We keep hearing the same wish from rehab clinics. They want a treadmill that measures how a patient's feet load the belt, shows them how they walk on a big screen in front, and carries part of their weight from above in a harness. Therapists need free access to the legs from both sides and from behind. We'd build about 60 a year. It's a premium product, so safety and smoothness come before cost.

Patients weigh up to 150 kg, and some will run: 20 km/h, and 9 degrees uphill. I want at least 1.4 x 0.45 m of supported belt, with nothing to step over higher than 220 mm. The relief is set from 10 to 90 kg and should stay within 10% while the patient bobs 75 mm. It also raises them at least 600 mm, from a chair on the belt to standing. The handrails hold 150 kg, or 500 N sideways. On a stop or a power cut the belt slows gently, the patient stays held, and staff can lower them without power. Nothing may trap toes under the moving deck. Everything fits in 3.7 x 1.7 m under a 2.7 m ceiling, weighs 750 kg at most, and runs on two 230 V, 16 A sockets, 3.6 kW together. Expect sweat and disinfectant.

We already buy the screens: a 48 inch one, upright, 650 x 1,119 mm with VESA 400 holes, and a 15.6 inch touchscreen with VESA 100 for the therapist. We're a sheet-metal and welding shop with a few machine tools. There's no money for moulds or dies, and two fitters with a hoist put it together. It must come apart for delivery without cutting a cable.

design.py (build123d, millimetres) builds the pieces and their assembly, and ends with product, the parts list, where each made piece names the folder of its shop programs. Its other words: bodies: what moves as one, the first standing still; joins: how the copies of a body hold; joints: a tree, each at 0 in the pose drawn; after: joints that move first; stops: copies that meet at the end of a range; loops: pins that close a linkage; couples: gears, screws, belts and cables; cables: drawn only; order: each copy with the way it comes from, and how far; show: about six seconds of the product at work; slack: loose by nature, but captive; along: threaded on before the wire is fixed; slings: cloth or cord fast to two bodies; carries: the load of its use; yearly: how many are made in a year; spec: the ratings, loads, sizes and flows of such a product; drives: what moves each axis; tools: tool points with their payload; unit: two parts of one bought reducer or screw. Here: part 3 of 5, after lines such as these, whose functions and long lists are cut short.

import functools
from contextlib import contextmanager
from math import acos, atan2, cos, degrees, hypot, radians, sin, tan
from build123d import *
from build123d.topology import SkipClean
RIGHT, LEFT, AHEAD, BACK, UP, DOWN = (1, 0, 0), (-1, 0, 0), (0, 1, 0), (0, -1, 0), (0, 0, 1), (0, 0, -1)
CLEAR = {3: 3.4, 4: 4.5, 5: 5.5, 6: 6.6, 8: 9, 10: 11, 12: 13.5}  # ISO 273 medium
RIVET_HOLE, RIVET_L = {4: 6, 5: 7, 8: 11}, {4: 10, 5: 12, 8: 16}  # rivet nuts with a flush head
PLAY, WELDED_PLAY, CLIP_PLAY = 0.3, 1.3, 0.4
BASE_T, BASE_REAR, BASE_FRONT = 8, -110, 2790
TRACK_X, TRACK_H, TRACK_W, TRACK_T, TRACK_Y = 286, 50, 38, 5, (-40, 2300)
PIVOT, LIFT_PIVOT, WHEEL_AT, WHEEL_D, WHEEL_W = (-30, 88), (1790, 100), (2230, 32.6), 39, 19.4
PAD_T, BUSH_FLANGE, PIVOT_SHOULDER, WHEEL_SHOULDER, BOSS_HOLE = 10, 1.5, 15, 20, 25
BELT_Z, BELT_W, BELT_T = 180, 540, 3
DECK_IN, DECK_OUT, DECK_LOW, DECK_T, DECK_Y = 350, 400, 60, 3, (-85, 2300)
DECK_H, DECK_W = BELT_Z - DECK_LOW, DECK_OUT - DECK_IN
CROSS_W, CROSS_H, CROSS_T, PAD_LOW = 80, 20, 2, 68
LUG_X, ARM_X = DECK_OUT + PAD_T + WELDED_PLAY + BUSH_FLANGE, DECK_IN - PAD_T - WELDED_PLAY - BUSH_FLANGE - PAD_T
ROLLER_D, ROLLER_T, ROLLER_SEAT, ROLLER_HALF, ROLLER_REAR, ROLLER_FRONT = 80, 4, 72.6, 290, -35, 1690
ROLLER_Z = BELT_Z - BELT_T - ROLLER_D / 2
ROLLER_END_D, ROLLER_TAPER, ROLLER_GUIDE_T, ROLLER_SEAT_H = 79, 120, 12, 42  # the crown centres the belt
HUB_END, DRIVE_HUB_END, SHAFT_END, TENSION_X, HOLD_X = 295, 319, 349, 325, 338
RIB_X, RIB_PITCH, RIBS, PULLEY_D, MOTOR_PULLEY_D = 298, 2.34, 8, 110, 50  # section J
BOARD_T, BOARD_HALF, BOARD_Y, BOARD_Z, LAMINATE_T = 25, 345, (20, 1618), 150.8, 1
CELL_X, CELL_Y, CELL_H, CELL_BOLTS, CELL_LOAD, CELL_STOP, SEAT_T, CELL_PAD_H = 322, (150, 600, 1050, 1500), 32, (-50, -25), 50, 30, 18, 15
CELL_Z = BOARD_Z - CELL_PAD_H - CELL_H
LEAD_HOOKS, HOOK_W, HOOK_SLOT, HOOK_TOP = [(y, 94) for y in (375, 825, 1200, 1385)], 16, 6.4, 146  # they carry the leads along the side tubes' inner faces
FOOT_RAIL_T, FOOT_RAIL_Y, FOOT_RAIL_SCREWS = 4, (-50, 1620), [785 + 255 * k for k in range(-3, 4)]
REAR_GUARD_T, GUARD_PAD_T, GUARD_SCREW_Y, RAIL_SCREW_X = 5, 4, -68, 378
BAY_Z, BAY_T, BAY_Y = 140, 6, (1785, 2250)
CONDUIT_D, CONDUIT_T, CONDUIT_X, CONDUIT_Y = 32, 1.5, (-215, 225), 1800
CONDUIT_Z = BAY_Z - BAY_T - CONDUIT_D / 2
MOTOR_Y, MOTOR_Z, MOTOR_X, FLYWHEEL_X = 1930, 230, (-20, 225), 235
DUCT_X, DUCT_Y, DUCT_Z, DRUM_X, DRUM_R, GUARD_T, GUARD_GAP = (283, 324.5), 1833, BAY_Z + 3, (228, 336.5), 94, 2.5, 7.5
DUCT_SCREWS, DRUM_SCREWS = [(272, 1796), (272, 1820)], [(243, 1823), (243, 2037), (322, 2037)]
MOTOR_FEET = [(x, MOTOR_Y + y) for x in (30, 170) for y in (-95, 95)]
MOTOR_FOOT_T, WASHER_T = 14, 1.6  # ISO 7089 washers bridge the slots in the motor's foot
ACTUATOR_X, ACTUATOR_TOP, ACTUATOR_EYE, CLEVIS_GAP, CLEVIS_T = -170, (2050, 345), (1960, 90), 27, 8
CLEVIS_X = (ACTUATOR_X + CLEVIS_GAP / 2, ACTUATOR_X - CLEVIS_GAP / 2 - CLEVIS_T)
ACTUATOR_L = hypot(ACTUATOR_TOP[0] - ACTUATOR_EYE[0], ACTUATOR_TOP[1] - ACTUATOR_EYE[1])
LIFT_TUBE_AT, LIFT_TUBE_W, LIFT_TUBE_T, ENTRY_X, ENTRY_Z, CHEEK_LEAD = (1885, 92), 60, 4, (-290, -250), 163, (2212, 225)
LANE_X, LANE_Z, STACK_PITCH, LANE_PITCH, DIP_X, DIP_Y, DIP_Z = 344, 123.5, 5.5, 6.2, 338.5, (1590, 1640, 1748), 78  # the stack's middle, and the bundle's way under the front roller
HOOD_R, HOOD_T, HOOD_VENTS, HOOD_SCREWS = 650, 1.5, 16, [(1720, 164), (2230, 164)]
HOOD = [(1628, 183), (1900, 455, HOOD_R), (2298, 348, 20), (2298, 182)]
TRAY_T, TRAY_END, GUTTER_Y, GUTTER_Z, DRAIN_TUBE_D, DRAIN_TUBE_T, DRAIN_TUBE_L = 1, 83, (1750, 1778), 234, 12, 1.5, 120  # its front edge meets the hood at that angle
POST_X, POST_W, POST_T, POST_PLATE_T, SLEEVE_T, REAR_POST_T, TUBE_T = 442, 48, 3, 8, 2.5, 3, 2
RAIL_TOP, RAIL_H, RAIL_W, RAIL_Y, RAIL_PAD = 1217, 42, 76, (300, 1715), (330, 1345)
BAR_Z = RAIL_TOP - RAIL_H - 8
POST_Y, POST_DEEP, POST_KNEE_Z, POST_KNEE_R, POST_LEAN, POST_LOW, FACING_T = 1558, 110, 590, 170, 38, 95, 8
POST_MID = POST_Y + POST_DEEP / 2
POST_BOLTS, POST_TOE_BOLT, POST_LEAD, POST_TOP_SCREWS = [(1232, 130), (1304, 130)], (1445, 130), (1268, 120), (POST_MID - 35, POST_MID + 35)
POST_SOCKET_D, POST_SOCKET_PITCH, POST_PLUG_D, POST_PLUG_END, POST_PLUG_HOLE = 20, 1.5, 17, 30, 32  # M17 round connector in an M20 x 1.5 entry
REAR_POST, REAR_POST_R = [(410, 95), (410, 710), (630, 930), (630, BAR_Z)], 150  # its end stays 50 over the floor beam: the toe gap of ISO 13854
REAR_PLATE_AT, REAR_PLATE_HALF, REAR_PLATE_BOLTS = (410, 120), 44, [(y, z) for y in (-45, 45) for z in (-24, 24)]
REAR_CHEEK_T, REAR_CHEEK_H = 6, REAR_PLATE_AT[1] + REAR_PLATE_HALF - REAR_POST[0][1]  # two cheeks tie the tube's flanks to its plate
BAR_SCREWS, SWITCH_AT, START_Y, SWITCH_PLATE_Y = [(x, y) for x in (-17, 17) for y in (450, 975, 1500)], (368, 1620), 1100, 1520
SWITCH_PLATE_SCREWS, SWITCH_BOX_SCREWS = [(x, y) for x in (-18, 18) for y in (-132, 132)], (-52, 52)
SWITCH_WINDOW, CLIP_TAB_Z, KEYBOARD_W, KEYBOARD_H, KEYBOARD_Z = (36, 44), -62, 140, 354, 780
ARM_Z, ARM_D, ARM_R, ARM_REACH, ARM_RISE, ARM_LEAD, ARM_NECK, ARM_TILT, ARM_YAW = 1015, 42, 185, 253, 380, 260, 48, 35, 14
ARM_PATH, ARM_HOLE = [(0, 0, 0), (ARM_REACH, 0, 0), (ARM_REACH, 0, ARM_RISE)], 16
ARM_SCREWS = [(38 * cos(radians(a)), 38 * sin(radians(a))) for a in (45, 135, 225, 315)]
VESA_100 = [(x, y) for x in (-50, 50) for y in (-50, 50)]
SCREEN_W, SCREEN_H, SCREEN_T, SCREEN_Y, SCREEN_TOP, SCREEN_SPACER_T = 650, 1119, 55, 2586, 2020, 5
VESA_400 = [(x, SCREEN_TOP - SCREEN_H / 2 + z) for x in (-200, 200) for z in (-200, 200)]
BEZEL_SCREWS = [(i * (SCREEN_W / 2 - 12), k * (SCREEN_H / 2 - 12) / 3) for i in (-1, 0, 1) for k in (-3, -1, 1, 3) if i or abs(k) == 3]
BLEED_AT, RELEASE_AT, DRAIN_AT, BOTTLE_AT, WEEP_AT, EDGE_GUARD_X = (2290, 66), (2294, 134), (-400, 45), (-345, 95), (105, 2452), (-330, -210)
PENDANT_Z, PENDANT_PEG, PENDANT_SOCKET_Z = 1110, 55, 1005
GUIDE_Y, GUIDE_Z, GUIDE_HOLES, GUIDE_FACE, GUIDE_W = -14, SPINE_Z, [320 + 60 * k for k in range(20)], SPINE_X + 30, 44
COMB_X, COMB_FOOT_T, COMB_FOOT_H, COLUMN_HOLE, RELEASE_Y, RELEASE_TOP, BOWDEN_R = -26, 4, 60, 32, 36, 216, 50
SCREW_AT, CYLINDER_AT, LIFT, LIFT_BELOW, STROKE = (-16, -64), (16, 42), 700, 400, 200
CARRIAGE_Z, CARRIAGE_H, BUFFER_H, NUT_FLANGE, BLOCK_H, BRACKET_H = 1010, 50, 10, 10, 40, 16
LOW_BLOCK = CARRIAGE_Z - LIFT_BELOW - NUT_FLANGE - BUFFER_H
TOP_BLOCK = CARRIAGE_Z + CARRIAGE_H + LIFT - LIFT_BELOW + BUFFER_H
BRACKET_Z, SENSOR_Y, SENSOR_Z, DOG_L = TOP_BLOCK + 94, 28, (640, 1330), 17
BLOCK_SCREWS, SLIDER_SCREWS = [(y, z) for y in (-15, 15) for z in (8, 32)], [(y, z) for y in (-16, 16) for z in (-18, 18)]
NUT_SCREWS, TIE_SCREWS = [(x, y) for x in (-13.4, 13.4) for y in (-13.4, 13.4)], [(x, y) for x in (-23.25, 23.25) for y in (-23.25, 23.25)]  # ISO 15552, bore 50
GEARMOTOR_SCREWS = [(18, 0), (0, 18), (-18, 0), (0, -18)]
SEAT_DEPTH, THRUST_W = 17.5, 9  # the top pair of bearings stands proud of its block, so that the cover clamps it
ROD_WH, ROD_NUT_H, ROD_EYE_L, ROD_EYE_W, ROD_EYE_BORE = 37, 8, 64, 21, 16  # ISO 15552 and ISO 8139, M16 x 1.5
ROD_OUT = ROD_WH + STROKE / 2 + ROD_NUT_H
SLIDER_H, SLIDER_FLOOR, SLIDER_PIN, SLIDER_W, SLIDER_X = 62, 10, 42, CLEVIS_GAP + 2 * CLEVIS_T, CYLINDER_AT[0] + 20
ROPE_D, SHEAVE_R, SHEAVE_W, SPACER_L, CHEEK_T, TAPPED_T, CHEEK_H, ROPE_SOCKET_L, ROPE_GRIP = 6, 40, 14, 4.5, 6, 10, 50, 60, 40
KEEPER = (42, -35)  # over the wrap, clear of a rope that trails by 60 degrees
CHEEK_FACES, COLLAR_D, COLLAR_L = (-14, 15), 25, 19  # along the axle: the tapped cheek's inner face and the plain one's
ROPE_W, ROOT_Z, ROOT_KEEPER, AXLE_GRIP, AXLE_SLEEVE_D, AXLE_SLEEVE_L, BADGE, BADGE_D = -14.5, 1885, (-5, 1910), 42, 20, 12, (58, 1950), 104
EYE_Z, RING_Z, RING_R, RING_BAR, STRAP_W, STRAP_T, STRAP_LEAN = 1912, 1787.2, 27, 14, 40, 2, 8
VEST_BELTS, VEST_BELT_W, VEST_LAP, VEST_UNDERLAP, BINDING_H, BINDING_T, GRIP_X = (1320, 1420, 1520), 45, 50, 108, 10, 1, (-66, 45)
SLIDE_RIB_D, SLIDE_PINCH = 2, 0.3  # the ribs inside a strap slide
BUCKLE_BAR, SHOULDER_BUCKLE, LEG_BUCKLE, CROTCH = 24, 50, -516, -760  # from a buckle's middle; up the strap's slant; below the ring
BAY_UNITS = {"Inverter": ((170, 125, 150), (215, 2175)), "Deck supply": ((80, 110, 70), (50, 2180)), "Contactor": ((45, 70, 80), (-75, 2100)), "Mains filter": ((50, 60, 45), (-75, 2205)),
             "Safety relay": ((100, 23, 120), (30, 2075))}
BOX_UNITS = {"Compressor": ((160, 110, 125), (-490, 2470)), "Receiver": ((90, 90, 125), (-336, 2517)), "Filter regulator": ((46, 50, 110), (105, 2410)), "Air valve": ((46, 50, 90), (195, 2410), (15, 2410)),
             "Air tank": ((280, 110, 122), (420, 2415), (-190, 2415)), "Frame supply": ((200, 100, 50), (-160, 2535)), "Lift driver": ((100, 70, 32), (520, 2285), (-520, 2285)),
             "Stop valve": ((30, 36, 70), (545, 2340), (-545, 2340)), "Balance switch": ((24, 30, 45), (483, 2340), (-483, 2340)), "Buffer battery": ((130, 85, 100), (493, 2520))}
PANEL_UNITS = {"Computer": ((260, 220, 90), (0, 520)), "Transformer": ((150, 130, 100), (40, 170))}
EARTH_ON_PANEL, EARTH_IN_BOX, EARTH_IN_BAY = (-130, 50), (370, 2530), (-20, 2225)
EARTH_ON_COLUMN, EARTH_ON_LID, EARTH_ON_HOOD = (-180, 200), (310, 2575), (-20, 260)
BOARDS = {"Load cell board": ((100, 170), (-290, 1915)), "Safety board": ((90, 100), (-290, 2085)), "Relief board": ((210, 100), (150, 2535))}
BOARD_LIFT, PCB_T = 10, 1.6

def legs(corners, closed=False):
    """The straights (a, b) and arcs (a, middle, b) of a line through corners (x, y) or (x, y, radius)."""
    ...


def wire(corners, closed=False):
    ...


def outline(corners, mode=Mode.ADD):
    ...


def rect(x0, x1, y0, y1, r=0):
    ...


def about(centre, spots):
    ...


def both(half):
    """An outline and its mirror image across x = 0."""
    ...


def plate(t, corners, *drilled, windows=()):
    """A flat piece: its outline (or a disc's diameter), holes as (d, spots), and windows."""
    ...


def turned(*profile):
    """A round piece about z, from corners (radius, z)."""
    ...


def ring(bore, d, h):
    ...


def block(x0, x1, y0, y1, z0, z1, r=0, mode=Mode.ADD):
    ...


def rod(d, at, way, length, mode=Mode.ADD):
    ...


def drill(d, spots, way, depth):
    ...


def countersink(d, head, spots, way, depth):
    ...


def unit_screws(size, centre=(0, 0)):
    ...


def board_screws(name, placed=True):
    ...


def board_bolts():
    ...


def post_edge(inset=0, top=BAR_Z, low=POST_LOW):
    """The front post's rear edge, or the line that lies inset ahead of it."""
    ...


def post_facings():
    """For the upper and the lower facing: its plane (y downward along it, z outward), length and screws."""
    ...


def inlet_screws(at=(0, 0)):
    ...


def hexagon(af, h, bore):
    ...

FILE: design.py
def make_small_bearing_inner():
    return ring(10, 16.4, 9)


def make_small_bearing_outer():
    return ring(16.6, 30, 9)


def make_thrust_bearing_inner():
    return make_small_bearing_inner()


def make_thrust_bearing_outer():
    return make_small_bearing_outer()


def make_sheave_bearing_inner():
    return ring(20, 28.6, SHEAVE_W)


def make_sheave_bearing_outer():
    return ring(28.8, 47, SHEAVE_W)


def make_edge_guard():
    with BuildPart() as part:  # where the deck's leads cross the box lid's edge
        with BuildSketch():
            outline([(0, -12), (0, 0), (40, 0), (40, 1.5), (-1.5, 1.5, 1.5), (-1.5, -12)])
        extrude(amount=EDGE_GUARD_X[1] - EDGE_GUARD_X[0])
    return part.part


def make_tie_mount():
    """About the middle of the bundle that it holds under the front roller's seat"""
    top = ROLLER_Z - ROLLER_SEAT_H - DIP_Z
    with BuildPart() as part:
        block(-8, 8, -8, 8, top - 3, top, 2)
        block(-4, 4, -4, 4, 10, top)
        rod(21, (0, -2, 0), AHEAD, 4)
        drill(18.6, [(0, -2, 0)], AHEAD, 4)
    return part.part


def make_rubber_foot():
    return turned((0, 0), (15, 0), (15, -BASE_T), (0, -BASE_T))


# ---------------------------------------------------------------- bought: treadmill units

def belt_line(a, ra, b, rb, grow):
    """The line round two wheels, so far outside them."""
    a, b = Vector(a), Vector(b)
    way, lean = (b - a).normalized(), degrees(acos((ra - rb) / (b - a).length))
    p, q, r0, r1 = way.rotate(Axis.Z, lean), way.rotate(Axis.Z, -lean), ra + grow, rb + grow
    return Wire([Edge.make_three_point_arc(a + p * r0, a - way * r0, a + q * r0), Edge.make_line(a + q * r0, b + q * r1), Edge.make_three_point_arc(b + q * r1, b + way * r1, b + p * r1), Edge.make_line(b + p * r1, a + p * r0)])


def pulleys():
    return (ROLLER_FRONT, ROLLER_Z), PULLEY_D / 2, (MOTOR_Y, MOTOR_Z), MOTOR_PULLEY_D / 2


def belt(wheels, t, width):
    with BuildPart() as part:
        extrude(Face(belt_line(*wheels, t), [belt_line(*wheels, 0.02)]), amount=width, dir=UP)
    return part.part


def make_walking_belt():
    return belt(((ROLLER_REAR, ROLLER_Z), ROLLER_D / 2, (ROLLER_FRONT, ROLLER_Z), ROLLER_D / 2), BELT_T, BELT_W)


def make_ribbed_belt():
    return belt(pulleys(), 2.5, RIBS * RIB_PITCH)


def make_load_cell():
    with BuildPart() as part:
        block(-16, 16, -65, 65, 0, CELL_H)
        block(-16, 16, -10, 65, 0, 3, mode=Mode.SUBTRACT)
        drill(CLEAR[10], [(0, y, 0) for y in CELL_BOLTS], UP, CELL_H)
        drill(10, [(0, CELL_LOAD, 0)], UP, CELL_H)
        for s in (1, -1):
            drill(22, [(16 * s, 12, 17.5)], (-s, 0, 0), 12)
    return part.part


def make_cell_pad():
    return ring(11, 32, CELL_PAD_H)


BRAKE_SCREWS, ENCODER_SCREWS = [(45 * cos(radians(a)), 45 * sin(radians(a))) for a in (90, 210, 330)], [(-32, 0), (32, 0)]
FAN_WAYS, FAN_SEAT, FAN_END = [Vector(1, 0).rotate(Axis.Z, a) for a in (90, 210, 330)], 86.5, -130


def fan_screws(r):
    return [(way * r + Vector(0, 0, MOTOR_X[0] + 12), way) for way in FAN_WAYS]


def make_belt_motor():
    """Along z, which is the deck's x; x is ahead, y up."""
    low = BAY_Z - MOTOR_Z
    with BuildPart() as part:
        with BuildSketch(Plane.XY.offset(MOTOR_X[0] + 25)):
            Circle(70)
            with PolarLocations(73, 24):
                Rectangle(14, 4)
        extrude(amount=MOTOR_X[1] - MOTOR_X[0] - 50)
        rod(156, (0, 0, MOTOR_X[0]), UP, 25)
        rod(156, (0, 0, MOTOR_X[1]), DOWN, 25)
        block(-110, 110, low, low + MOTOR_FOOT_T, 10, 190)
        block(-40, 40, low, -50, 10, MOTOR_X[1])
        block(60, 118, -30, 45, 60, 140, 5)
        drill(30.4, [(0, 0, MOTOR_X[0])], UP, MOTOR_X[1] - MOTOR_X[0])
        drill(5, [(*spot, MOTOR_X[0]) for spot in BRAKE_SCREWS], UP, 12)
        for spot, way in fan_screws(78):
            drill(4, [spot], -way, 10)
        with BuildSketch(Plane.XZ.offset(-low)):
            with Locations(*[(y - MOTOR_Y, x) for x, y in MOTOR_FEET]):
                SlotOverall(19, 9)
        extrude(amount=-MOTOR_FOOT_T, mode=Mode.SUBTRACT)
    return part.part


def make_belt_motor_rotor():
    end = DRIVE_HUB_END - 2
    with BuildPart() as part:
        add(turned((0, -92), (7.5, -92), (7.5, MOTOR_X[0] + 1), (15, MOTOR_X[0] + 1), (15, FLYWHEEL_X), (11.99, FLYWHEEL_X), (11.99, end), (0, end)))
        block(8, 13, -4, 4, FLYWHEEL_X + 10, FLYWHEEL_X + 60, mode=Mode.SUBTRACT)
        drill(8, [(0, 0, end)], DOWN, 20)
    return part.part


def make_motor_key():
    with BuildPart() as part:
        block(8, 15, -4, 4, 10, 60)
    return part.part


def make_belt_brake():
    with BuildPart() as part:
        add(ring(15.4, 104, 40))
        drill(CLEAR[5], [(*spot, 0) for spot in BRAKE_SCREWS], UP, 40)
        drill(4, [(*spot, 0) for spot in ENCODER_SCREWS], UP, 10)
    return part.part


def make_belt_encoder():
    with BuildPart() as part:
        rod(50, (0, 0, 0), DOWN, 34)
        block(-38, 38, -7, 7, -2, 0, 3)
        drill(15.4, [(0, 0, 0)], DOWN, 34)
        drill(CLEAR[4], [(*spot, 0) for spot in ENCODER_SCREWS], DOWN, 2)
    return part.part


def make_motor_fan():
    """Its cowl covers brake and encoder, and blows along the motor's fins at any belt speed. The blades are"""
    mouth = MOTOR_X[0] + 25
    with BuildPart() as part:
        add(turned((0, FAN_END), (85.5, FAN_END, 6), (85.5, mouth), (84, mouth), (84, FAN_END + 1.5, 4.5), (30, FAN_END + 1.5), (30, FAN_END + 28), (0, FAN_END + 28)))
        with BuildSketch(Plane.XY.offset(FAN_END)):
            with PolarLocations(56, 22):
                SlotOverall(42, 7)
        extrude(amount=1.5, mode=Mode.SUBTRACT)
        with BuildSketch(Plane.XY.offset(FAN_END + 8)):
            with PolarLocations(54, 7):
                Rectangle(52, 2)
        extrude(amount=20)
        for spot, way in fan_screws(FAN_SEAT):
            rod(10, spot, -way, FAN_SEAT - 78)
            drill(CLEAR[4], [spot], -way, FAN_SEAT - 78)
        drill(10, [(-86, 0, z) for z in (-40, -78)], RIGHT, 4)  # grommets for the brake's and the encoder's leads
    return part.part


def make_incline_actuator():
    """Its upper eye at the origin, the screw along -z, the motor toward +y."""
    with BuildPart() as part:
        block(-35, 35, -30, 102, -72, -22, 20)
        rod(28, (-13, 0, 0), RIGHT, 26)
        block(-13, 13, -14, 14, -22, 0)
        rod(36, (0, 0, -72), DOWN, 164)
        rod(66, (0, 68, -72), DOWN, 118)
        drill(26.2, [(0, 0, -28)], DOWN, 210)
        drill(12.1, [(-13, 0, 0)], RIGHT, 26)
    return part.part


def make_incline_rod():
    with BuildPart() as part:
        rod(26, (0, 0, -30), DOWN, ACTUATOR_L - 16)
        drill(12.1, [(-13, 0, -ACTUATOR_L)], RIGHT, 26)
    return part.part


def make_unit(name):
    """A cased electric or air unit on its foot plate."""
    w, d, h = size = (BAY_UNITS | BOX_UNITS | PANEL_UNITS)[name][0]
    with BuildPart() as part:
        block(-w / 2 - 13, w / 2 + 13, -d / 2, d / 2, 0, 2, 3)
        if name == "Air tank":
            block(-w / 2 + 20, w / 2 - 20, -20, 20, 0, 20)
            add(turned((0, -w / 2), (d / 2, -w / 2, 35), (d / 2, w / 2, 35), (0, w / 2)).rotate(Axis.Y, 90).translate((0, 0, h - d / 2)))
        elif name == "Receiver":
            add(turned((0, 0), (w / 2, 0), (w / 2, h, 20), (0, h)))
        elif name == "Compressor":
            block(-w / 2 + 10, w / 2 - 10, -30, 30, 0, 20)
            rod(90, (-w / 2, 0, 55), RIGHT, w)
            block(w / 2 - 60, w / 2, -32, 32, 55, h, 8)
        elif name in ("Filter regulator", "Air valve"):
            block(-w / 2, w / 2, -d / 2, d / 2, 0, h / 2, 4)
            rod(w - 6, (0, 0, 0), UP, h)
        else:
            block(-w / 2, w / 2, -d / 2, d / 2, 0, h, 4)
            if name == "Inverter":
                for k in range(-7, 8):
                    block(10 * k - 3, 10 * k + 3, -d / 2, d / 2, 8, 45, mode=Mode.SUBTRACT)
        drill(CLEAR[4], [(*spot, 0) for spot in unit_screws(size)], UP, 2)
    return part.part


def make_mains_inlet():
    with BuildPart() as part:
        block(-29, 29, -36, 36, 0, 3, 4)
        block(-15.5, 15.5, -31.5, 31.5, -38, 0, 2)
        block(-11, 11, -28, 2, -16, 3, 3, Mode.SUBTRACT)
        block(-10, 10, 8, 28, 3, 7, 2)
        drill(CLEAR[4], [(*spot, 0) for spot in inlet_screws()], UP, 3)
    return part.part


def screen(w, h, t, bezel, d, spots):
    """Its back on z = 0."""
    with BuildPart() as part:
        block(-w / 2, w / 2, -h / 2, h / 2, 0, t, 3)
        block(bezel - w / 2, w / 2 - bezel, bezel - h / 2, h / 2 - bezel, t - 2, t, mode=Mode.SUBTRACT)
        drill(d, [(*spot, 0) for spot in spots], UP, 14)
    return part.part


def glass(w, h, t, bezel):
    with BuildPart() as part:
        block(bezel + 1.5 - w / 2, w / 2 - bezel - 1.5, bezel + 1.5 - h / 2, h / 2 - bezel - 1.5, t - 2, t - 0.5)
    return part.part


TOUCH, SCREEN_HOLES = (372, 232, 32, 18), about((0, SCREEN_H / 2 - SCREEN_TOP), VESA_400)
TOUCH_SOCKETS, COUPLER_L = [(x, -TOUCH[1] / 2, 10) for x in (0, 50)], 45


def make_screen():
    with BuildPart() as part:
        add(screen(SCREEN_W, SCREEN_H, SCREEN_T, 28, 8, SCREEN_HOLES))
        drill(4, [(*spot, SCREEN_T) for spot in BEZEL_SCREWS], DOWN, 10)
    return part.part


def make_screen_panel():
    return glass(SCREEN_W, SCREEN_H, SCREEN_T, 28)


def make_touchscreen():
    with BuildPart() as part:
        add(screen(*TOUCH, 4, VESA_100))
        drill(12, TOUCH_SOCKETS, AHEAD, 8)
    return part.part

def make_touchscreen_plug():
    return turned((0, -8), (6, -8), (6, 0), (7, 0), (7, 10), (4.5, 18), (0, 18))


def make_lead_coupler():
    return turned((0, 0), (4, 0), (6.5, 8), (6.5, COUPLER_L - 8), (4, COUPLER_L), (0, COUPLER_L))


def make_post_socket():
    """z = 0 is the pad's face"""
    with BuildPart() as part:
        add(turned((0, -18), (9, -18), (9, -PAD_T), (POST_SOCKET_D / 2, -PAD_T), (POST_SOCKET_D / 2, 0), (POST_PLUG_D / 2, 0), (POST_PLUG_D / 2, 14), (0, 14)))
        add(hexagon(24, 4, 10))
    return part.part


def make_post_plug():
    return turned((POST_PLUG_D / 2, 5), (11, 5), (11, 18), (9, 20), (9, POST_PLUG_END), (0, POST_PLUG_END), (0, 14), (POST_PLUG_D / 2, 14))


def make_touch_panel():
    return glass(*TOUCH)


def make_camera():
    with BuildPart() as part:
        block(-45, 45, -30, 30, 0, 24, 6)
        block(-125, 125, -33, 33, 24, 67, 4)
        drill(18, [(x, -33, 45) for x in (-85, -25, 20)], AHEAD, 2)
        drill(6, [(0, 0, 0)], UP, 10)
    return part.part


KEYBOARD_MAGNETS = [(0, -120), (0, 120)]


def make_magnet():
    return plate(3, 20)


def make_keyboard():
    w, h = KEYBOARD_W / 2, KEYBOARD_H / 2
    with BuildPart() as part:
        block(-w, w, -h, h, 0, 18, 12)
        block(-24, 52, -165, -100, 17, 18, 4, Mode.SUBTRACT)  # touch pad
        with BuildSketch(Plane.XY.offset(18)):
            with Locations((0, 35)), GridLocations(19, 19, 6, 13):
                Rectangle(16, 16)
            with Locations((-54, 167)):
                Circle(5)
        extrude(amount=3)
        drill(20, [(*spot, 0) for spot in KEYBOARD_MAGNETS], UP, 3)
    return part.part


def make_pendant():
    with BuildPart() as part:
        block(-28, 28, -72, 72, 0, 24, 6)
        block(-20, 20, 25, 43, 23, 24, 2, Mode.SUBTRACT)
        with Locations((-14, 56, 24), (14, 56, 24)):
            Cylinder(7, 3)
        add(Solid.make_cone(7, 4.5, 40, Plane((0, -72, 12), z_dir=BACK)))  # the cord's sleeve
        drill(20, [(0, 0, 0)], UP, 3)
        drill(9, [(0, PENDANT_PEG - 0.25, 0)], UP, 5.5)
    return part.part


def switch_body():
    """A 22 mm device whose body passes through its hole; z = 0 is the panel's face."""
    return [(0, -36), (10, -36), (10, -16), (11, -16), (11, 0)]


def make_stop_button():
    return turned(*switch_body(), (15, 0), (15, 4), (9, 4), (9, 20), (19, 20), (19, 32, 6), (0, 32))


def make_key_switch():
    return turned(*switch_body(), (16, 0), (14, 4), (0, 4))


def make_safety_key():
    """Its hollow centres it on the switch's cone."""
    with BuildPart() as part:
        add(turned((0, 3), (10, 3), (10, 0), (14.3, 0), (16.15, -3.7), (21, -3.7), (21, 6, 1), (16, 6), (14, 4.5), (1.5, 4.5), (1.5, 11), (0, 11)))
        with Locations((0, 0, 15)):
            Torus(5, 1.3, rotation=(0, 90, 0))
    return part.part


def make_lanyard_clip():
    with BuildPart() as part:
        with BuildSketch(Plane.XZ):
            outline(both([(1, 0), (1, 10), (3, 10, 1), (5, -8, 4), (3, -28, 2)]))
        extrude(amount=7, both=True)
    return part.part


def make_bleed_valve():
    return turned(*switch_body(), (15, 0), (15, 3), (9, 3), (9, 7, 2), (0, 7))


def make_release_handle():
    """It must be turned before it can be pulled, and springs back when it is let go"""
    with BuildPart() as part:
        add(turned(*switch_body(), (15, 0), (15, 3), (5, 3), (5, 24), (0, 24)))
        block(-30, 30, -6, 6, 22, 34, 5)
    return part.part


def make_drain_bottle():
    """It screws into its holder from below, and is vented"""
    with BuildPart() as part:
        add(turned(*switch_body(), (15, 0), (15, 3), (9, 3), (9, 42, 3), (0, 42)))
        with Locations(at((0, 0, 32), BACK)):
            add(turned((0, 0), (9, 0), (9, 10), (16, 10), (16, 20), (28, 26, 5), (28, 80, 5), (0, 80)))
    return part.part


def make_pendant_socket():
    with BuildPart() as part:
        add(turned(*switch_body()[2:], (14, 0), (14, 3), (8, 3), (8, 24, 3), (0, 24), (0, -16)))
        rod(12, (0, 0, 15), BACK, 26)  # the cord's angled plug
    return part.part


def make_start_button():
    return turned((0, -28), (9.4, -28), (9.4, 0), (21, 0), (19, 2.5), (11, 2.5), (11, 0.5), (0, 0.5))  # its face lies below the ring, so that a gripping hand doesn't press it


# ---------------------------------------------------------------- bought: relief units

def make_guide_rail():
    with BuildPart() as part:
        block(0, 17.5, -10, 10, *GUIDE_Z)
        for s in (1, -1):
            block(7, 12, 10 * s - 2, 10 * s + 2, *GUIDE_Z, mode=Mode.SUBTRACT)
        drill(6, [(0, 0, z) for z in GUIDE_HOLES], RIGHT, 9)
        drill(9.5, [(9, 0, z) for z in GUIDE_HOLES], RIGHT, 9)
    return part.part


def make_guide_block():
    with BuildPart() as part:
        block(4.6, 30, -GUIDE_W / 2, GUIDE_W / 2, -38, 38)
        block(0, 17.6, -10.1, 10.1, -38, 38, mode=Mode.SUBTRACT)
        for s in (1, -1):
            block(7.1, 11.9, 10 * s - 1.9, 10 * s + 1.9, -38, 38)
        drill(5, [(30, y, z) for y, z in SLIDER_SCREWS], LEFT, 8)
    return part.part


SCREW_LOW, SCREW_HIGH, JOURNAL_R = LOW_BLOCK - BLOCK_H + SEAT_DEPTH, TOP_BLOCK + BLOCK_H - SEAT_DEPTH, 5.003  # 10 k5


def make_ball_screw():
    return turned((0, SCREW_LOW - 11), (JOURNAL_R, SCREW_LOW - 11), (JOURNAL_R, SCREW_LOW), (8, SCREW_LOW), (8, SCREW_HIGH), (JOURNAL_R, SCREW_HIGH), (JOURNAL_R, SCREW_HIGH + 18), (5, SCREW_HIGH + 19), (5, SCREW_HIGH + 32),
                  (4, SCREW_HIGH + 32), (4, SCREW_HIGH + 50), (0, SCREW_HIGH + 50))


def make_ball_nut():
    with BuildPart() as part:
        add(turned((8.1, -NUT_FLANGE), (24, -NUT_FLANGE), (24, 0), (14, 0), (14, 32), (8.1, 32)))
        block(-30, 30, -20, 20, -NUT_FLANGE, 32, mode=Mode.INTERSECT)
        drill(CLEAR[5], [(*spot, 0) for spot in NUT_SCREWS], DOWN, NUT_FLANGE)
    return part.part


def make_coupling():
    with BuildPart() as part:
        add(ring(8, 25, 30))
        block(0, 13, -0.5, 0.5, 0, 10, mode=Mode.SUBTRACT)
        block(0, 13, -0.5, 0.5, 20, 30, mode=Mode.SUBTRACT)
    return part.part


def make_lift_motor():
    with BuildPart() as part:  # gearhead, motor, brake, encoder
        add(turned((4.1, -3), (10.98, -3), (10.98, 0), (24, 0), (24, 52), (22, 52), (22, 56), (24, 56), (24, 160), (21, 160), (21, 190), (18, 190), (18, 210), (0, 210), (0, 40), (4.1, 40)))
        block(-4, 4, 15, RELEASE_Y + 5, 166, 170)  # the brake's hand lever
        rod(2, (0, RELEASE_Y, 170), UP, 16)
        block(-7, 7, 15, RELEASE_Y + 7, 186, 190)  # the lug and adjuster that bear the release cable's sheath
        rod(8, (0, RELEASE_Y, 190), UP, RELEASE_TOP - 190)
        drill(4, [(*spot, 0) for spot in GEARMOTOR_SCREWS], UP, 10)
    return part.part


def make_lift_motor_shaft():
    return turned((0, -36), (4, -36), (4, 39.8), (0, 39.8))


def make_air_cylinder():
    """Its front face on z = 0, the rod toward -z."""
    with BuildPart() as part:
        block(-32.5, 32.5, -32.5, 32.5, 0, 34, 6)
        block(-30, 30, -30, 30, 34, STROKE + 72, 12)
        block(-32.5, 32.5, -32.5, 32.5, STROKE + 72, STROKE + 106, 6)
        rod(40, (0, 0, 0), DOWN, 28)
        for z in (17, STROKE + 89):  # the hose's elbow on the rod side, and the silencer that vents the other
            rod(14, (0, 32.5, z), AHEAD, 12)
        drill(20.2, [(0, 0, -28)], UP, 68)
        drill(50, [(0, 0, 40)], UP, STROKE + 26)
        drill(8, [(*spot, 0) for spot in TIE_SCREWS], UP, 16)
    return part.part


def make_piston_rod():
    z, shoulder = 40 + STROKE / 2, ROD_NUT_H - ROD_OUT
    return turned((0, shoulder - 32), (8, shoulder - 32), (8, shoulder), (10, shoulder), (10, z), (24.9, z), (24.9, z + 26), (0, z + 26))  # ISO 15552: M16 x 1.5, 32 long


def make_rod_eye():
    with BuildPart() as part:
        add(turned((0, 0), (13.5, 0), (13.5, -8), (11, -10), (11, -33), (7, -46), (0, -46)))
        rod(42, (0, -7.5, -ROD_EYE_L), AHEAD, 15)
        rod(21, (0, -ROD_EYE_W / 2, -ROD_EYE_L), AHEAD, ROD_EYE_W)
        drill(16, [(0, 0, 0)], DOWN, 28)
        drill(ROD_EYE_BORE, [(0, -ROD_EYE_W / 2, -ROD_EYE_L)], AHEAD, ROD_EYE_W)
    return part.part


def make_rope_cell():
    with BuildPart() as part:
        block(-25, 25, -9.5, 9.5, -76, 0)
        block(-25, 12, -10, 10, -24, -20, mode=Mode.SUBTRACT)
        block(-12, 25, -10, 10, -56, -52, mode=Mode.SUBTRACT)
        drill(10, [(0, 0, 0)], DOWN, 18)
        drill(10, [(0, 0, -76)], UP, 18)
    return part.part


def make_rope_socket():
    """The rope's bare end is reeved from the hook, round all three sheaves, and locked in here by a cone that the load draws tighter"""
    with BuildPart() as part:
        add(turned((0, 17), (5, 17), (5, 0), (9, 0), (9, 20 - ROPE_SOCKET_L), (5.5, -ROPE_SOCKET_L), (0, -ROPE_SOCKET_L)))
        with Locations((0, 0, -10)):
            add(hexagon(19, 10, 10))
        drill(ROPE_D + 0.4, [(0, 0, -ROPE_SOCKET_L)], UP, ROPE_GRIP)
    return part.part


def make_end_switch():
    with BuildPart() as part:
        block(0, 12, -10, 10, -20, 20, 2)
        countersink(CLEAR[4], 9, [(12, 0, z) for z in (-10, 10)], LEFT, 12)
    return part.part


def make_switch_dog():
    """It passes 1 mm from the end switches' faces."""
    with BuildPart() as part:
        add(hexagon(10, DOG_L, 6))
        rod(6, (0, 0, -7), UP, DOG_L + 7)
    return part.part


def wire_loop(corners, d, plane):
    path = plane * wire(corners, True)
    sweep(Face(Wire.make_circle(d / 2, Plane(path @ 0, z_dir=path % 0))), path)


def make_rope_eye():
    with BuildPart() as part:
        Torus(13, ROPE_D / 2, rotation=(90, 0, 0))
        rod(11, (0, 0, 12), UP, 66)
    return part.part


def make_snap_hook():
    with BuildPart() as part:
        wire_loop(rect(-23, 23, -100, 0, 22), 9, Plane.YZ)
        rod(12, (0, 23, -72), UP, 18, Mode.SUBTRACT)
    return part.part


def make_hook_gate():
    return ring(9.1, 14, 26)


def make_harness_ring():
    with BuildPart() as part:
        wire_loop([(-RING_R, -RING_BAR, 6), (RING_R, -RING_BAR, 6), (RING_R, RING_R, RING_R - 0.5), (-RING_R, RING_R, RING_R - 0.5)], 6, Plane.XZ)
    return part.part


def buckle_frame(width, y0, y1, bar):
    """Two side rails and the bar between them. The webbing runs along y, with its underside on z = 0."""
    half = width / 2 + 1
    for x in (-half - 4, half):
        block(x, x + 4, y0, y1, 0.5, 10, 1.5)
    rod(6, (-half - 1, bar, 5.1), RIGHT, 2 * half + 2)
    return half + 4


def buckle(width):
    with BuildPart() as part:
        half = buckle_frame(width, 0, BUCKLE_BAR + 5, BUCKLE_BAR)
        block(-half, half, -6, 15, 0.5, 10, 3)
        block(-half - 4, half + 4, -3, 10, 2, 8.5, 3)  # both catches must be pressed to open it
        block(-12.2, 12.2, -6, 10, 3.3, 7.2, mode=Mode.SUBTRACT)
    return part.part


def tongue(width):
    """The adjuster: the load draws its bar against the jaw, which pinches the tail."""
    with BuildPart() as part:
        half = buckle_frame(width, -BUCKLE_BAR - 21, -10, -BUCKLE_BAR)
        block(-half, half, -15, -6, 0.5, 10, 3)
        block(-12, 12, -8, 9.8, 3.5, 7, 1)
        block(1 - half, half - 1, -BUCKLE_BAR - 20, -BUCKLE_BAR - 15, 3.8, 10)
    return part.part


def make_buckle():
    return buckle(STRAP_W)


def make_buckle_tongue():
    return tongue(STRAP_W)


def make_strap_slide():
    """It keeps a leg strap's tail against the strap, and stays where it is pushed: two ribs pinch the webbing."""
    half = STRAP_W / 2
    with BuildPart() as part:
        block(-half - 3, half + 3, -6, 6, -2.5, 6.7, 2)
        block(-half - 0.3, half + 0.3, -6, 6, 0, 4.2, mode=Mode.SUBTRACT)
        for z in (SLIDE_PINCH - SLIDE_RIB_D / 2, 4.2 - SLIDE_PINCH + SLIDE_RIB_D / 2):
            rod(SLIDE_RIB_D, (-half, 0, z), (1, 0, 0), STRAP_W)
    return part.part


def make_belt_buckle():
    return buckle(VEST_BELT_W)


def make_belt_tongue():
    return tongue(VEST_BELT_W)


# ---------------------------------------------------------------- where each copy goes, in the order of assembly

PLACES, BODIES, JOINS, ORDER = {}, {"frame": []}, [], []
NOW = {"steps": ORDER, "body": "frame", "hand": 1}
HAND = {1: "right", -1: "left"}


def at(origin, z=UP, x=None):
    return Plane(origin, x_dir=x, z_dir=z).location


def side(x, y=0, z=0):
    """A sketch drawn in (y, z), its thickness toward +x."""
    return at((x, y, z), RIGHT, AHEAD)


def front(y, x=0, z=0):
    """A sketch drawn in (x, z), its thickness toward -y."""
    return at((x, y, z), BACK, RIGHT)


def handed(v):
    x, y, z = Vector(*v)
    return [round(x * NOW["hand"], 4), round(y, 4), round(z, 4)]


def hands():
    """What is placed in this loop is given for the right side, and mirrored for the left."""
    for NOW["hand"] in (1, -1):
        yield NOW["hand"]
    NOW["hand"] = 1


def copy_of(piece, place, t=None, body=None):
    """Lists one copy. On the left, a flat piece of thickness t is turned over, and any other is turned round."""
    word, p = HAND[NOW["hand"]], Plane(place)
    if NOW["hand"] < 0:
        place = at(handed(p.origin), handed(p.z_dir), handed(-p.x_dir)) if t is None else at(handed(p.origin + p.z_dir * t), handed(-p.z_dir), handed(p.x_dir))
    piece = piece.format(word)
    PLACES.setdefault(piece, []).append(place)
    name = f"{piece}-{len(PLACES[piece])}"
    BODIES.setdefault((body or NOW["body"]).format(word), []).append(name)
    return name


def step(names, way=UP, travel=60):
    """way: where they come from, a list of straight moves, or how they are made in place."""
    how = {"in_place": way} if isinstance(way, str) else {"path": [handed(move) for move in way]} if isinstance(way, list) else {"from": handed(way), "travel": travel}
    NOW["steps"].append({"put": list(names), **(how if NOW["steps"] else {})})
    return names


def put(piece, place, way=UP, travel=60, t=None, body=None, **joins):
    name, = step([copy_of(piece, place, t, body)], way, travel)
    join(name, **joins)
    return name


def join(name, **joins):
    JOINS.extend([name, other, kind] for kind, others in joins.items() for other in ([others] if isinstance(others, str) else others))


def screws(size, spots, out, frame=Location(), body=None):
    """Screws whose heads bear at spots and look toward out, both given in frame."""
    places = [frame * at(spot, out) for spot in spots]
    return step([copy_of(size, place, None, body) for place in places], Plane(places[0]).z_dir, int(size.rpartition("x")[2]) + 5)


def nuts(piece, spots, out, frame=Location(), body=None):
    """Nuts that bear at spots and come from out."""
    places = [frame * at(spot, out) for spot in spots]
    return step([copy_of(piece, place, None, body) for place in places], Plane(places[0]).z_dir, 35)


def rivet_nuts(d, spots, out, host, frame=Location()):
    places = [frame * at(spot, out) for spot in spots]
    for name in step([copy_of(f"Rivet nut M{d}", place) for place in places], Plane(places[0]).z_dir, RIVET_L[d] + 2):
        join(name, crimp=host)


@contextmanager
def group(name, way=UP, travel=100, body=None):
    name, before = name.format(HAND[NOW["hand"]]), dict(NOW)
    NOW.update(steps=[], body=body or NOW["body"])
    yield
    before["steps"].append({"group": name, "steps": NOW["steps"]})
    NOW.update(before)
    step(["@" + name], way, travel)


def bearing(kind, place, out, inner, outer, seat):
    names = step([copy_of(f"{kind} bearing inner", place, None, inner), copy_of(f"{kind} bearing outer", place, None, outer)], out, 90)
    join(names[1], press=seat)
    return names[0]


def fasten(frame, spots, screw, through):
    """Screws for feet 2 thick: into the floor under them, or with nuts through a panel of that thickness."""
    if through:
        screws(screw, [(*spot, -through) for spot in spots], DOWN, frame)
        nuts("Nut M4", [(*spot, 2) for spot in spots], UP, frame)
    else:
        screws(screw, [(*spot, 2) for spot in spots], UP, frame)


def fit_earth(place, screw, through=0):
    """A stud of its own for an earth wire, on steel that is masked there before coating."""
    put("Earth lug", place, Plane(place).z_dir, 10)
    fasten(place, [(0, 0)], screw, through)


def fit_units(units, earth, frame, screw, through=0):
    for name, (size, *centres) in units.items():
        for centre in centres:
            put(name, frame * Pos(*centre), Plane(frame).z_dir, 200)
            fasten(frame, unit_screws(size, centre), screw, through)
    fit_earth(frame * Pos(*earth), screw, through)


def fit_in_panel(piece, place, t):
    """A 22 mm device, with its nut behind a panel of thickness t."""
    name = put(piece, place, Plane(place).z_dir, 45)
    put("Switch nut", place * Pos(0, 0, -t - 5), -Plane(place).z_dir, 36)
    return name


def fit_board(name, z):
    step([copy_of("Board spacer", Pos(*spot, z)) for spot in board_screws(name)], UP, 20)
    put(name, Pos(*BOARDS[name][1], z + BOARD_LIFT))
    screws("Cap screw M3x6", [(*spot, z + BOARD_LIFT + PCB_T) for spot in board_screws(name)], UP)


def fit_clevis_pin(middle, body, pin="Clevis pin", clip="E clip", t=1.1, play=WELDED_PLAY):
    """middle: z along the pin toward its tip, x the way that the clip is pushed."""
    pin = put(pin, middle * Pos(0, 0, -SLIDER_W / 2), -Plane(middle).z_dir, 55, body=body)
    put(clip, middle * Pos(0, 0, SLIDER_W / 2 + play + 0.05), -Plane(middle).x_dir, 20, t, body, snap=pin)


def stick_on(piece, place, spots, steel, way):
    """A thing that hangs on steel by its magnets."""
    with group(piece.lower(), way, 40):
        thing = put(piece, place)
        for spot in spots:
            put("Magnet", place * Pos(*spot), -Vector(*way), 10, glue=thing, magnet=steel)


def fit_bush(d, length, spot, out, host):
    put(f"Cable bush {d}x{length}", at(spot, out), out, length + 2, press=host)


def fit_sheave(name, place, way, travel, in_cheeks=True):
    """place: the sheave's middle, z toward the screw's head. What takes up the play goes in last, along the axle."""
    out, wheel = Plane(place).z_dir, place if in_cheeks else place * Rot(0, 180, 0)
    with group("{} " + name, way, travel):
        sheave = put("Sheave" if in_cheeks else "Root sheave", wheel, body="{} " + name)
        inner = bearing("Sheave", wheel * Pos(0, 0, -SHEAVE_W / 2), Plane(wheel).z_dir, None, "{} " + name, sheave)
        put("Sheave bush", wheel, -Plane(wheel).z_dir, 25, press=inner)
    if in_cheeks:
        put("Sheave collar", place * Pos(0, 0, SHEAVE_W / 2), out, 20)
        screws("Cap screw M10x50", [(0, 0, SHEAVE_W / 2 + COLLAR_L)], UP, place)
        put("Keeper sleeve", place * Pos(*KEEPER, CHEEK_FACES[0]), out, 40)  # keeps a slack rope in its groove
        screws("Cap screw M6x45", [(*KEEPER, CHEEK_FACES[1] + CHEEK_T)], UP, place)
    else:
        put("Long spacer", place * Pos(0, 0, -CHEEK_FACES[0]), out, 40)
        screws("Button screw M10x60", [(0, 0, AXLE_GRIP)], UP, place)
    SHEAVES.append((f"{HAND[NOW['hand']]} {name}", handed(place.position), handed(out)))


def fit_cheeks(axle, way, base):
    put("Tapped cheek", axle * Pos(0, 0, CHEEK_FACES[0] - TAPPED_T), way, 100, t=TAPPED_T, weld=base)
    put("Sheave cheek", axle * Pos(0, 0, CHEEK_FACES[1]), way, 100, t=CHEEK_T, weld=base)


def build_base():
    with group("base"):
        bars = [put("Base plate", Pos()), put("Middle bar", Pos(0, 1090)), put("Rear bar", Pos(0, BASE_REAR))]
        lugs = []
        for s in hands():
            put("Track", at((TRACK_X, TRACK_Y[0], BASE_T + TRACK_H / 2), AHEAD, UP), weld=bars)
            lugs.append(put("Pivot lug", side(LUG_X), t=PAD_T, weld=bars[2]))
        for s, lug in zip(hands(), lugs):
            put("Pivot bush", side(LUG_X, *PIVOT), LEFT, 20, press=lug)
        NOW["hand"] = 1
    with group("lifting frame", AHEAD, 600, "lifting frame"):
        tube = put("Lift tube", side(0, *LIFT_TUBE_AT))
        for x in CLEVIS_X:
            put("Lift lug", side(x), LEFT, 200, weld=tube)
        arms = {s: put("Lift arm", side(ARM_X), RIGHT, t=PAD_T, weld=tube) for s in hands()}
        for s in hands():
            put("Pivot bush", at((ARM_X + PAD_T, *LIFT_PIVOT), LEFT), RIGHT, 20, press=arms[s])
            wheel = put("Lift wheel", at((ARM_X - PLAY, *WHEEL_AT), LEFT), LEFT, 30)
            put("Wheel bush", at((ARM_X - PLAY - 2.2, *WHEEL_AT), LEFT), LEFT, 30, press=wheel)
            put("Wheel bolt", at((ARM_X - WHEEL_SHOULDER, *WHEEL_AT), LEFT), LEFT, 45)
            nuts("Thin nut M12", [(ARM_X + PAD_T, *WHEEL_AT)], RIGHT)


def build_deck_frame():
    mid, seats = DECK_LOW + DECK_H / 2, {}
    with group("deck frame", UP, 400):
        nose = put("Front tube", side(0, DECK_Y[1] - DECK_W / 2, mid))
        cheeks = [put("Actuator cheek", side(x), LEFT, 220, weld=nose) for x in CLEVIS_X]
        crosses = [put("Cross tube", side(0, y + CELL_BOLTS[1], CELL_Z - SEAT_T - CROSS_H / 2)) for y in CELL_Y]
        floor = put("Bay floor", Pos(0, 0, BAY_Z - BAY_T), BACK, 100, weld=[nose, *cheeks])
        put("Conduit", side(CONDUIT_X[0], CONDUIT_Y, CONDUIT_Z), DOWN, weld=floor)
        for s in hands():
            tube = put("Side tube {}", at((DECK_IN + DECK_W / 2, 0, mid), AHEAD, RIGHT), RIGHT, weld=[nose, floor, *crosses])
            put("Tube cap", front(DECK_Y[1] + 3, DECK_IN + DECK_W / 2, mid), AHEAD, weld=tube)
            put("Tension plate", front(DECK_Y[0]), BACK, t=6, weld=tube)
            put("Pivot boss", side(DECK_OUT, *PIVOT), RIGHT, 70, weld=tube)
            put("Pivot boss", at((DECK_IN, *LIFT_PIVOT), LEFT), LEFT, 70, weld=tube)
            put("Rear post pad", side(DECK_OUT, *REAR_PLATE_AT), RIGHT, weld=tube)
            put("Front post pad", side(DECK_OUT), RIGHT, t=PAD_T, weld=tube)
            put("Rear roller guide", side(DECK_IN - ROLLER_GUIDE_T, ROLLER_REAR, ROLLER_Z), LEFT, t=ROLLER_GUIDE_T, weld=tube)
            seats[s] = put("Front roller seat", side(DECK_IN - 20, ROLLER_FRONT, ROLLER_Z), LEFT, weld=tube)
            for y, cross in zip(CELL_Y, crosses):
                put("Cell seat", Pos(CELL_X, y, CELL_Z - SEAT_T), weld=[tube, cross])
        put("Jack lug", front(MOTOR_Y - 130, 150, BAY_Z), weld=floor)
        rivet_nuts(8, [(*spot, BAY_Z) for spot in MOTOR_FEET], UP, floor)
        for name, x in zip(("Mains gland", "Signal gland"), ENTRY_X):
            put(name, front(DECK_Y[1] - DECK_W, x, ENTRY_Z), BACK, press=nose)
        for s in hands():
            tube, stops = f"Side tube {HAND[s]}-1", [(CELL_X, y + CELL_STOP) for y in CELL_Y]
            fit_bush(22, 5, (DECK_IN, *POST_LEAD), LEFT, tube)
            put("Post socket", side(DECK_OUT + PAD_T, *POST_LEAD), RIGHT, 30)
            rivet_nuts(4, [(DECK_IN, *spot) for spot in LEAD_HOOKS], LEFT, tube)
            step([copy_of("Lead hook", at((DECK_IN, *spot), LEFT, BACK)) for spot in LEAD_HOOKS], LEFT, 30)
            screws("Button screw M4x12", [(LANE_X + HOOK_SLOT / 2, *spot) for spot in LEAD_HOOKS], LEFT)
            put("Tie mount", Pos(DIP_X, ROLLER_FRONT, DIP_Z), DOWN, 20, glue=seats[s])
            rivet_nuts(4, [(RAIL_SCREW_X, y, BELT_Z) for y in (GUARD_SCREW_Y, *FOOT_RAIL_SCREWS)], UP, tube)
            rivet_nuts(5, [(DECK_OUT, *spot) for spot in HOOD_SCREWS], RIGHT, tube)
            nuts("Thin nut M8", [(*spot, CELL_Z - SEAT_T) for spot in stops], DOWN)
            screws("Hexagon bolt M8x30", [(*spot, CELL_Z + 2.5 - 30) for spot in stops], DOWN)  # overload stops, set from below to 0.5 under the cells
        place = at((ACTUATOR_X, *ACTUATOR_TOP), ACTUATOR_WAY, RIGHT)
        step([copy_of("Incline actuator", place, body="actuator"), copy_of("Incline rod", place, body="actuator rod")], DOWN, 320)
        fit_clevis_pin(side(ACTUATOR_X, *ACTUATOR_TOP), "deck")
    for s in hands():
        put("Pivot bolt", at((DECK_OUT + PAD_T + PIVOT_SHOULDER, *PIVOT), RIGHT), RIGHT, 40)
        put("Pivot bolt", at((DECK_IN - PAD_T - PIVOT_SHOULDER, *LIFT_PIVOT), LEFT), [(-40, 0, 0), (0, -150, 0), (0, 0, 300)])
    fit_clevis_pin(side(ACTUATOR_X, *ACTUATOR_EYE), "lifting frame")


def build_roller(name, y, way):
    axis = side(0, y, ROLLER_Z)
    with group(name, way, 150):
        tube = put("Roller tube", axis * Pos(0, 0, -ROLLER_HALF), body=name)
        kinds = {1: ("Drive hub", DRIVE_HUB_END) if name == "front roller" else ("Roller hub", HUB_END), -1: ("Roller hub", HUB_END)}
        hubs = {s: put(kinds[s][0], side(ROLLER_HALF, y, ROLLER_Z), RIGHT, 40, body=name, glue=tube) for s in hands()}  # retaining compound: a weld would warp the bearing seats
        shaft = put("Front shaft" if name == "front roller" else "Rear shaft", axis * Rot(0, 0, 90 * (name == "front roller")), RIGHT, 720)
        for s in hands():
            bearing("Roller", side(kinds[s][1] - 15, y, ROLLER_Z), RIGHT, None, name, hubs[s])
            put("Circlip", side(kinds[s][1] + CLIP_PLAY, y, ROLLER_Z), RIGHT, 60, snap=shaft)


def build_drive():
    axis = side(0, MOTOR_Y, MOTOR_Z)
    with group("motor", UP, 200):
        step([copy_of("Belt motor", axis), copy_of("Belt motor rotor", axis, body="belt rotor")])
        put("Motor key", axis * Pos(0, 0, FLYWHEEL_X), AHEAD, 20, body="belt rotor")
        put("Flywheel", axis * Pos(0, 0, FLYWHEEL_X), RIGHT, 100, body="belt rotor")
        put("End washer", axis * Pos(0, 0, DRIVE_HUB_END), RIGHT, 10, body="belt rotor")
        screws("Cap screw M8x20", [(0, 0, DRIVE_HUB_END + 3)], UP, axis, "belt rotor")
        tail = axis * Pos(0, 0, MOTOR_X[0] - 40)
        put("Belt brake", tail, LEFT, 90)
        screws("Cap screw M5x50", BRAKE_SCREWS, DOWN, tail)
        put("Belt encoder", tail, LEFT, 50)
        screws("Cap screw M4x10", [(*spot, -2) for spot in ENCODER_SCREWS], DOWN, tail)
        put("Motor fan", axis, LEFT, 140)
        for spot, way in fan_screws(FAN_SEAT):
            screws("Cap screw M4x16", [spot], way, axis)
    step([copy_of("Washer M8", Pos(*spot, BAY_Z + MOTOR_FOOT_T)) for spot in MOTOR_FEET], UP, 20)
    screws("Cap screw M8x30", [(*spot, BAY_Z + MOTOR_FOOT_T + WASHER_T) for spot in MOTOR_FEET], UP)
    nuts("Thin nut M8", [(150, MOTOR_Y - 130 - PAD_T, BAY_Z + 9)], BACK)
    screws("Hexagon bolt M8x40", [(150, MOTOR_Y - 110 - 40, BAY_Z + 9)], BACK)  # jacks the motor forward to tension the ribbed belt
    put("Belt pan", Pos(), UP, 120)
    build_roller("front roller", ROLLER_FRONT, UP)
    screws("Cap screw M8x40", [(s * HOLD_X, ROLLER_FRONT, ROLLER_Z + 12.5) for s in (1, -1)], UP)
    build_roller("rear roller", ROLLER_REAR, [(0, 25, 0), (0, 0, 120)])
    screws("Hexagon bolt M8x75", [(s * TENSION_X, DECK_Y[0] - 6, ROLLER_Z) for s in (1, -1)], BACK)
    put("Ribbed belt", side(RIB_X), "wound")  # endless: it goes over the roller before that drops in, and over the slackened motor
    put("Belt guard", Pos(), UP, 120)
    screws("Button screw M4x12", [(*spot, DUCT_Z + 3) for spot in DUCT_SCREWS], UP)
    put("Flywheel guard", Pos(), UP, 200)
    screws("Button screw M4x10", [(*spot, BAY_Z + 4) for spot in DRUM_SCREWS], UP)


def build_bed():
    cells = [(s * CELL_X, y) for s in (1, -1) for y in CELL_Y]
    step([copy_of("Load cell", Pos(*spot, CELL_Z)) for spot in cells])
    screws("Cap screw M10x45", [(x, y + dy, CELL_Z + CELL_H) for x, y in cells for dy in CELL_BOLTS], UP)
    step([copy_of("Cell pad", Pos(x, y + CELL_LOAD, CELL_Z + CELL_H)) for x, y in cells])
    with group("board"):
        board = put("Running board", Pos(0, 0, BOARD_Z))
        put("Board facing", Pos(0, 0, BOARD_Z + BOARD_T), glue=board)
    screws("Countersunk screw M10x60", [(*spot, BOARD_Z + BOARD_T) for spot in board_bolts()], UP)
    put("Walking belt", side(-BELT_W / 2), "threaded")  # endless: it is slipped over the board, and both rollers are pushed through it, before they are laid in
    fit_units(BAY_UNITS, EARTH_IN_BAY, Pos(0, 0, BAY_Z), "Cap screw M4x8")
    fit_board("Load cell board", BAY_Z)
    fit_board("Safety board", BAY_Z)
    with group("hood", UP, 260):
        hood = put("Hood", Pos())
        tray = put("Drip tray", Pos(), DOWN, 150, weld=hood)
        put("Drain tube", Pos(0, sum(GUTTER_Y) / 2, GUTTER_Z - DRAIN_TUBE_L), DOWN, 30, weld=tray)
        cheeks = {s: put("Hood cheek", side(DECK_OUT), RIGHT, 20, t=2, weld=[hood, tray]) for s in hands()}
        for s in hands():
            put("Hood band", side(DECK_OUT + 2), RIGHT, 20, t=1, glue=cheeks[s])
        put("Hood lip", at((0, *HOOD[0]), (0, -1, 1), RIGHT), (0, -1, 1), 20, glue=hood)
        fit_earth(front(HOOD[-1][0] - HOOD_T, *EARTH_ON_HOOD), "Button screw M4x10", HOOD_T)
    for s in hands():
        screws("Button screw M5x12", [(DECK_OUT + 2, *spot) for spot in HOOD_SCREWS], RIGHT)
        put("Foot rail", Pos(0, sum(FOOT_RAIL_Y) / 2, BELT_Z) * Rot(0, 0, 180 * (s < 0)))
        screws("Button screw M4x12", [(RAIL_SCREW_X, y, BELT_Z + FOOT_RAIL_T) for y in FOOT_RAIL_SCREWS], UP)
    with group("rear guard"):
        guard = put("Rear guard", Pos(0, 0, BELT_Z + GUARD_PAD_T))
        for s in hands():
            put("Guard pad", Pos(RAIL_SCREW_X, GUARD_SCREW_Y, BELT_Z), DOWN, weld=guard)
    screws("Button screw M4x20", [(s * RAIL_SCREW_X, GUARD_SCREW_Y, BELT_Z + GUARD_PAD_T + REAR_GUARD_T) for s in (1, -1)], UP)

def build_handrails():
    x0, x1 = POST_X - POST_W / 2, POST_X + POST_W / 2
    for s in hands():
        put("Post plug", side(DECK_OUT + PAD_T, *POST_LEAD), RIGHT, 20)  # drawn out of the post's foot on its leads; the post then goes on over it
        with group("{} front post", RIGHT):
            inner = put("Post inner plate", side(x0), t=POST_T)
            strips = [put(f"Post {which} strip", Pos(POST_X), RIGHT, weld=inner) for which in ("rear", "front")]
            for spot in POST_BOLTS:
                put("Post sleeve", side(x0 + POST_T, *spot), RIGHT, weld=inner)
            head = put("Post head", Pos(POST_X, POST_MID, BAR_Z - 12), RIGHT, weld=inner)
            with group("{} post side", RIGHT):
                outer = put("Post outer plate", side(x1 - POST_T), t=POST_T, weld=[*strips, head])
                put("Arm backing", side(x1 - POST_T - 6, POST_MID, ARM_Z), LEFT, weld=outer)
                if s > 0:
                    put("Keyboard cradle", side(x1, POST_MID, KEYBOARD_Z - KEYBOARD_H / 2), RIGHT, weld=outer)
            put("Post foot", side(x0 - POST_PLATE_T), LEFT, t=POST_PLATE_T, weld=inner)
            start = legs(post_edge())[1][0]
            put("Post knee", Pos(POST_X, start.X - POST_KNEE_R, start.Y) * Rot(-0.2, 0, 0), BACK, 30, glue=strips[0])
            for name, (plane, _, spots) in zip(("Upper post facing", "Lower post facing"), post_facings()):
                rivet_nuts(4, spots, UP, strips[0], Pos(POST_X) * plane.location)
                put(name, Pos(POST_X) * plane.location, plane.z_dir, 20)
                screws("Countersunk screw M4x16", [(*spot, FACING_T) for spot in spots], UP, Pos(POST_X) * plane.location)
        screws("Cap screw M10x70", [(x1, *spot) for spot in POST_BOLTS], RIGHT)
        screws("Cap screw M10x20", [(x0, *POST_TOE_BOLT)], RIGHT)
        with group("{} rear post", RIGHT):
            tube = put("Rear post", Pos(POST_X))
            put("Rear post plug", Pos(POST_X, REAR_POST[-1][0], BAR_Z - 12), weld=tube)
            foot = put("Rear post plate", side(x0 - POST_PLATE_T, *REAR_PLATE_AT), LEFT, weld=tube)
            for y, way in ((-POST_W / 2, BACK), (POST_W / 2 + REAR_CHEEK_T, AHEAD)):  # TIG fillets of 4, returned round the cheeks' ends
                put("Rear post cheek", front(REAR_POST[0][0] + y, x0, REAR_POST[0][1]), way, t=REAR_CHEEK_T, weld=[foot, tube])
            put("Tube plug", Pos(POST_X, *REAR_POST[0]), DOWN, 20, press=tube)
        screws("Cap screw M10x20", [(x0, *spot) for spot in about(REAR_PLATE_AT, REAR_PLATE_BOLTS)], RIGHT)
        put("Rail bar", Pos(POST_X, 0, BAR_Z))
        screws("Countersunk screw M8x20", [(POST_X, y, BAR_Z + 8) for y in (REAR_POST[-1][0], *POST_TOP_SCREWS)], UP)
        with group("{} handrail"):
            rail = put("Handrail {}", Pos(0, 0, RAIL_TOP - RAIL_H))
            with group("{} switch"):
                put("Switch plate", Pos(SWITCH_AT[0], SWITCH_PLATE_Y, RAIL_TOP))
                switch = fit_in_panel("Key switch" if s > 0 else "Stop button", Pos(*SWITCH_AT, RAIL_TOP + 2), 2)
            screws("Wood screw 3x16", [(*spot, RAIL_TOP + 2) for spot in about((SWITCH_AT[0], SWITCH_PLATE_Y), SWITCH_PLATE_SCREWS)], UP)
            box = put("Switch box", Pos(*SWITCH_AT, RAIL_TOP - RAIL_H) * Rot(0, 0, 180 * (s < 0)), DOWN)
            screws("Wood screw 4x20", [(SWITCH_AT[0], SWITCH_AT[1] + y, RAIL_TOP - RAIL_H - 4) for y in SWITCH_BOX_SCREWS], DOWN)
            if s > 0:
                stick_on("Safety key", Pos(*SWITCH_AT, RAIL_TOP + 6), [(0, 0)], switch, UP)
                put("Start button", Pos(POST_X, START_Y, RAIL_TOP), glue=rail)
            else:
                put("Lanyard clip", Pos(*SWITCH_AT, RAIL_TOP - RAIL_H + CLIP_TAB_Z), DOWN, 20, clamp=box)
        screws("Wood screw 5x35", [(POST_X + x, y, BAR_Z) for x, y in BAR_SCREWS], DOWN)
        if s > 0:
            with group("touchscreen arm", RIGHT):
                flange = put("Arm flange", side(x1, POST_MID, ARM_Z))
                arm = put("Touchscreen arm", Pos(ARM_ROOT), RIGHT, weld=flange)
                put("Touchscreen plate", ARM_TOP, weld=arm)
                fit_bush(24, 17, (x1 - POST_T - 6, POST_MID, ARM_Z), LEFT, flange)
                fit_bush(ARM_HOLE, 6, ARM_ROOT + Vector(ARM_REACH, -ARM_D / 2, ARM_LEAD), BACK, arm)
            screws("Button screw M6x16", [(*spot, 6) for spot in ARM_SCREWS], UP, side(x1, POST_MID, ARM_Z))
            touchscreen, _ = step([copy_of(name, TOUCH_AT * Pos(0, 0, 4)) for name in ("Touchscreen", "Touch panel")], Plane(TOUCH_AT).z_dir)
            screws("Cap screw M4x12", VESA_100, DOWN, TOUCH_AT)
            for spot in TOUCH_SOCKETS:
                put("Touchscreen plug", TOUCH_AT * Pos(0, 0, 4) * at(spot, BACK), -Plane(TOUCH_AT).y_dir, 15, press=touchscreen)
            put("Lead coupler", COUPLER_AT.location, RIGHT, 40)
            stick_on("Keyboard", side(x1, POST_MID, KEYBOARD_Z), KEYBOARD_MAGNETS, outer, RIGHT)
        else:
            put("Blanking disc", side(x1, POST_MID, ARM_Z), RIGHT)
            screws("Button screw M6x12", [(*spot, 2) for spot in ARM_SCREWS], UP, side(x1, POST_MID, ARM_Z))
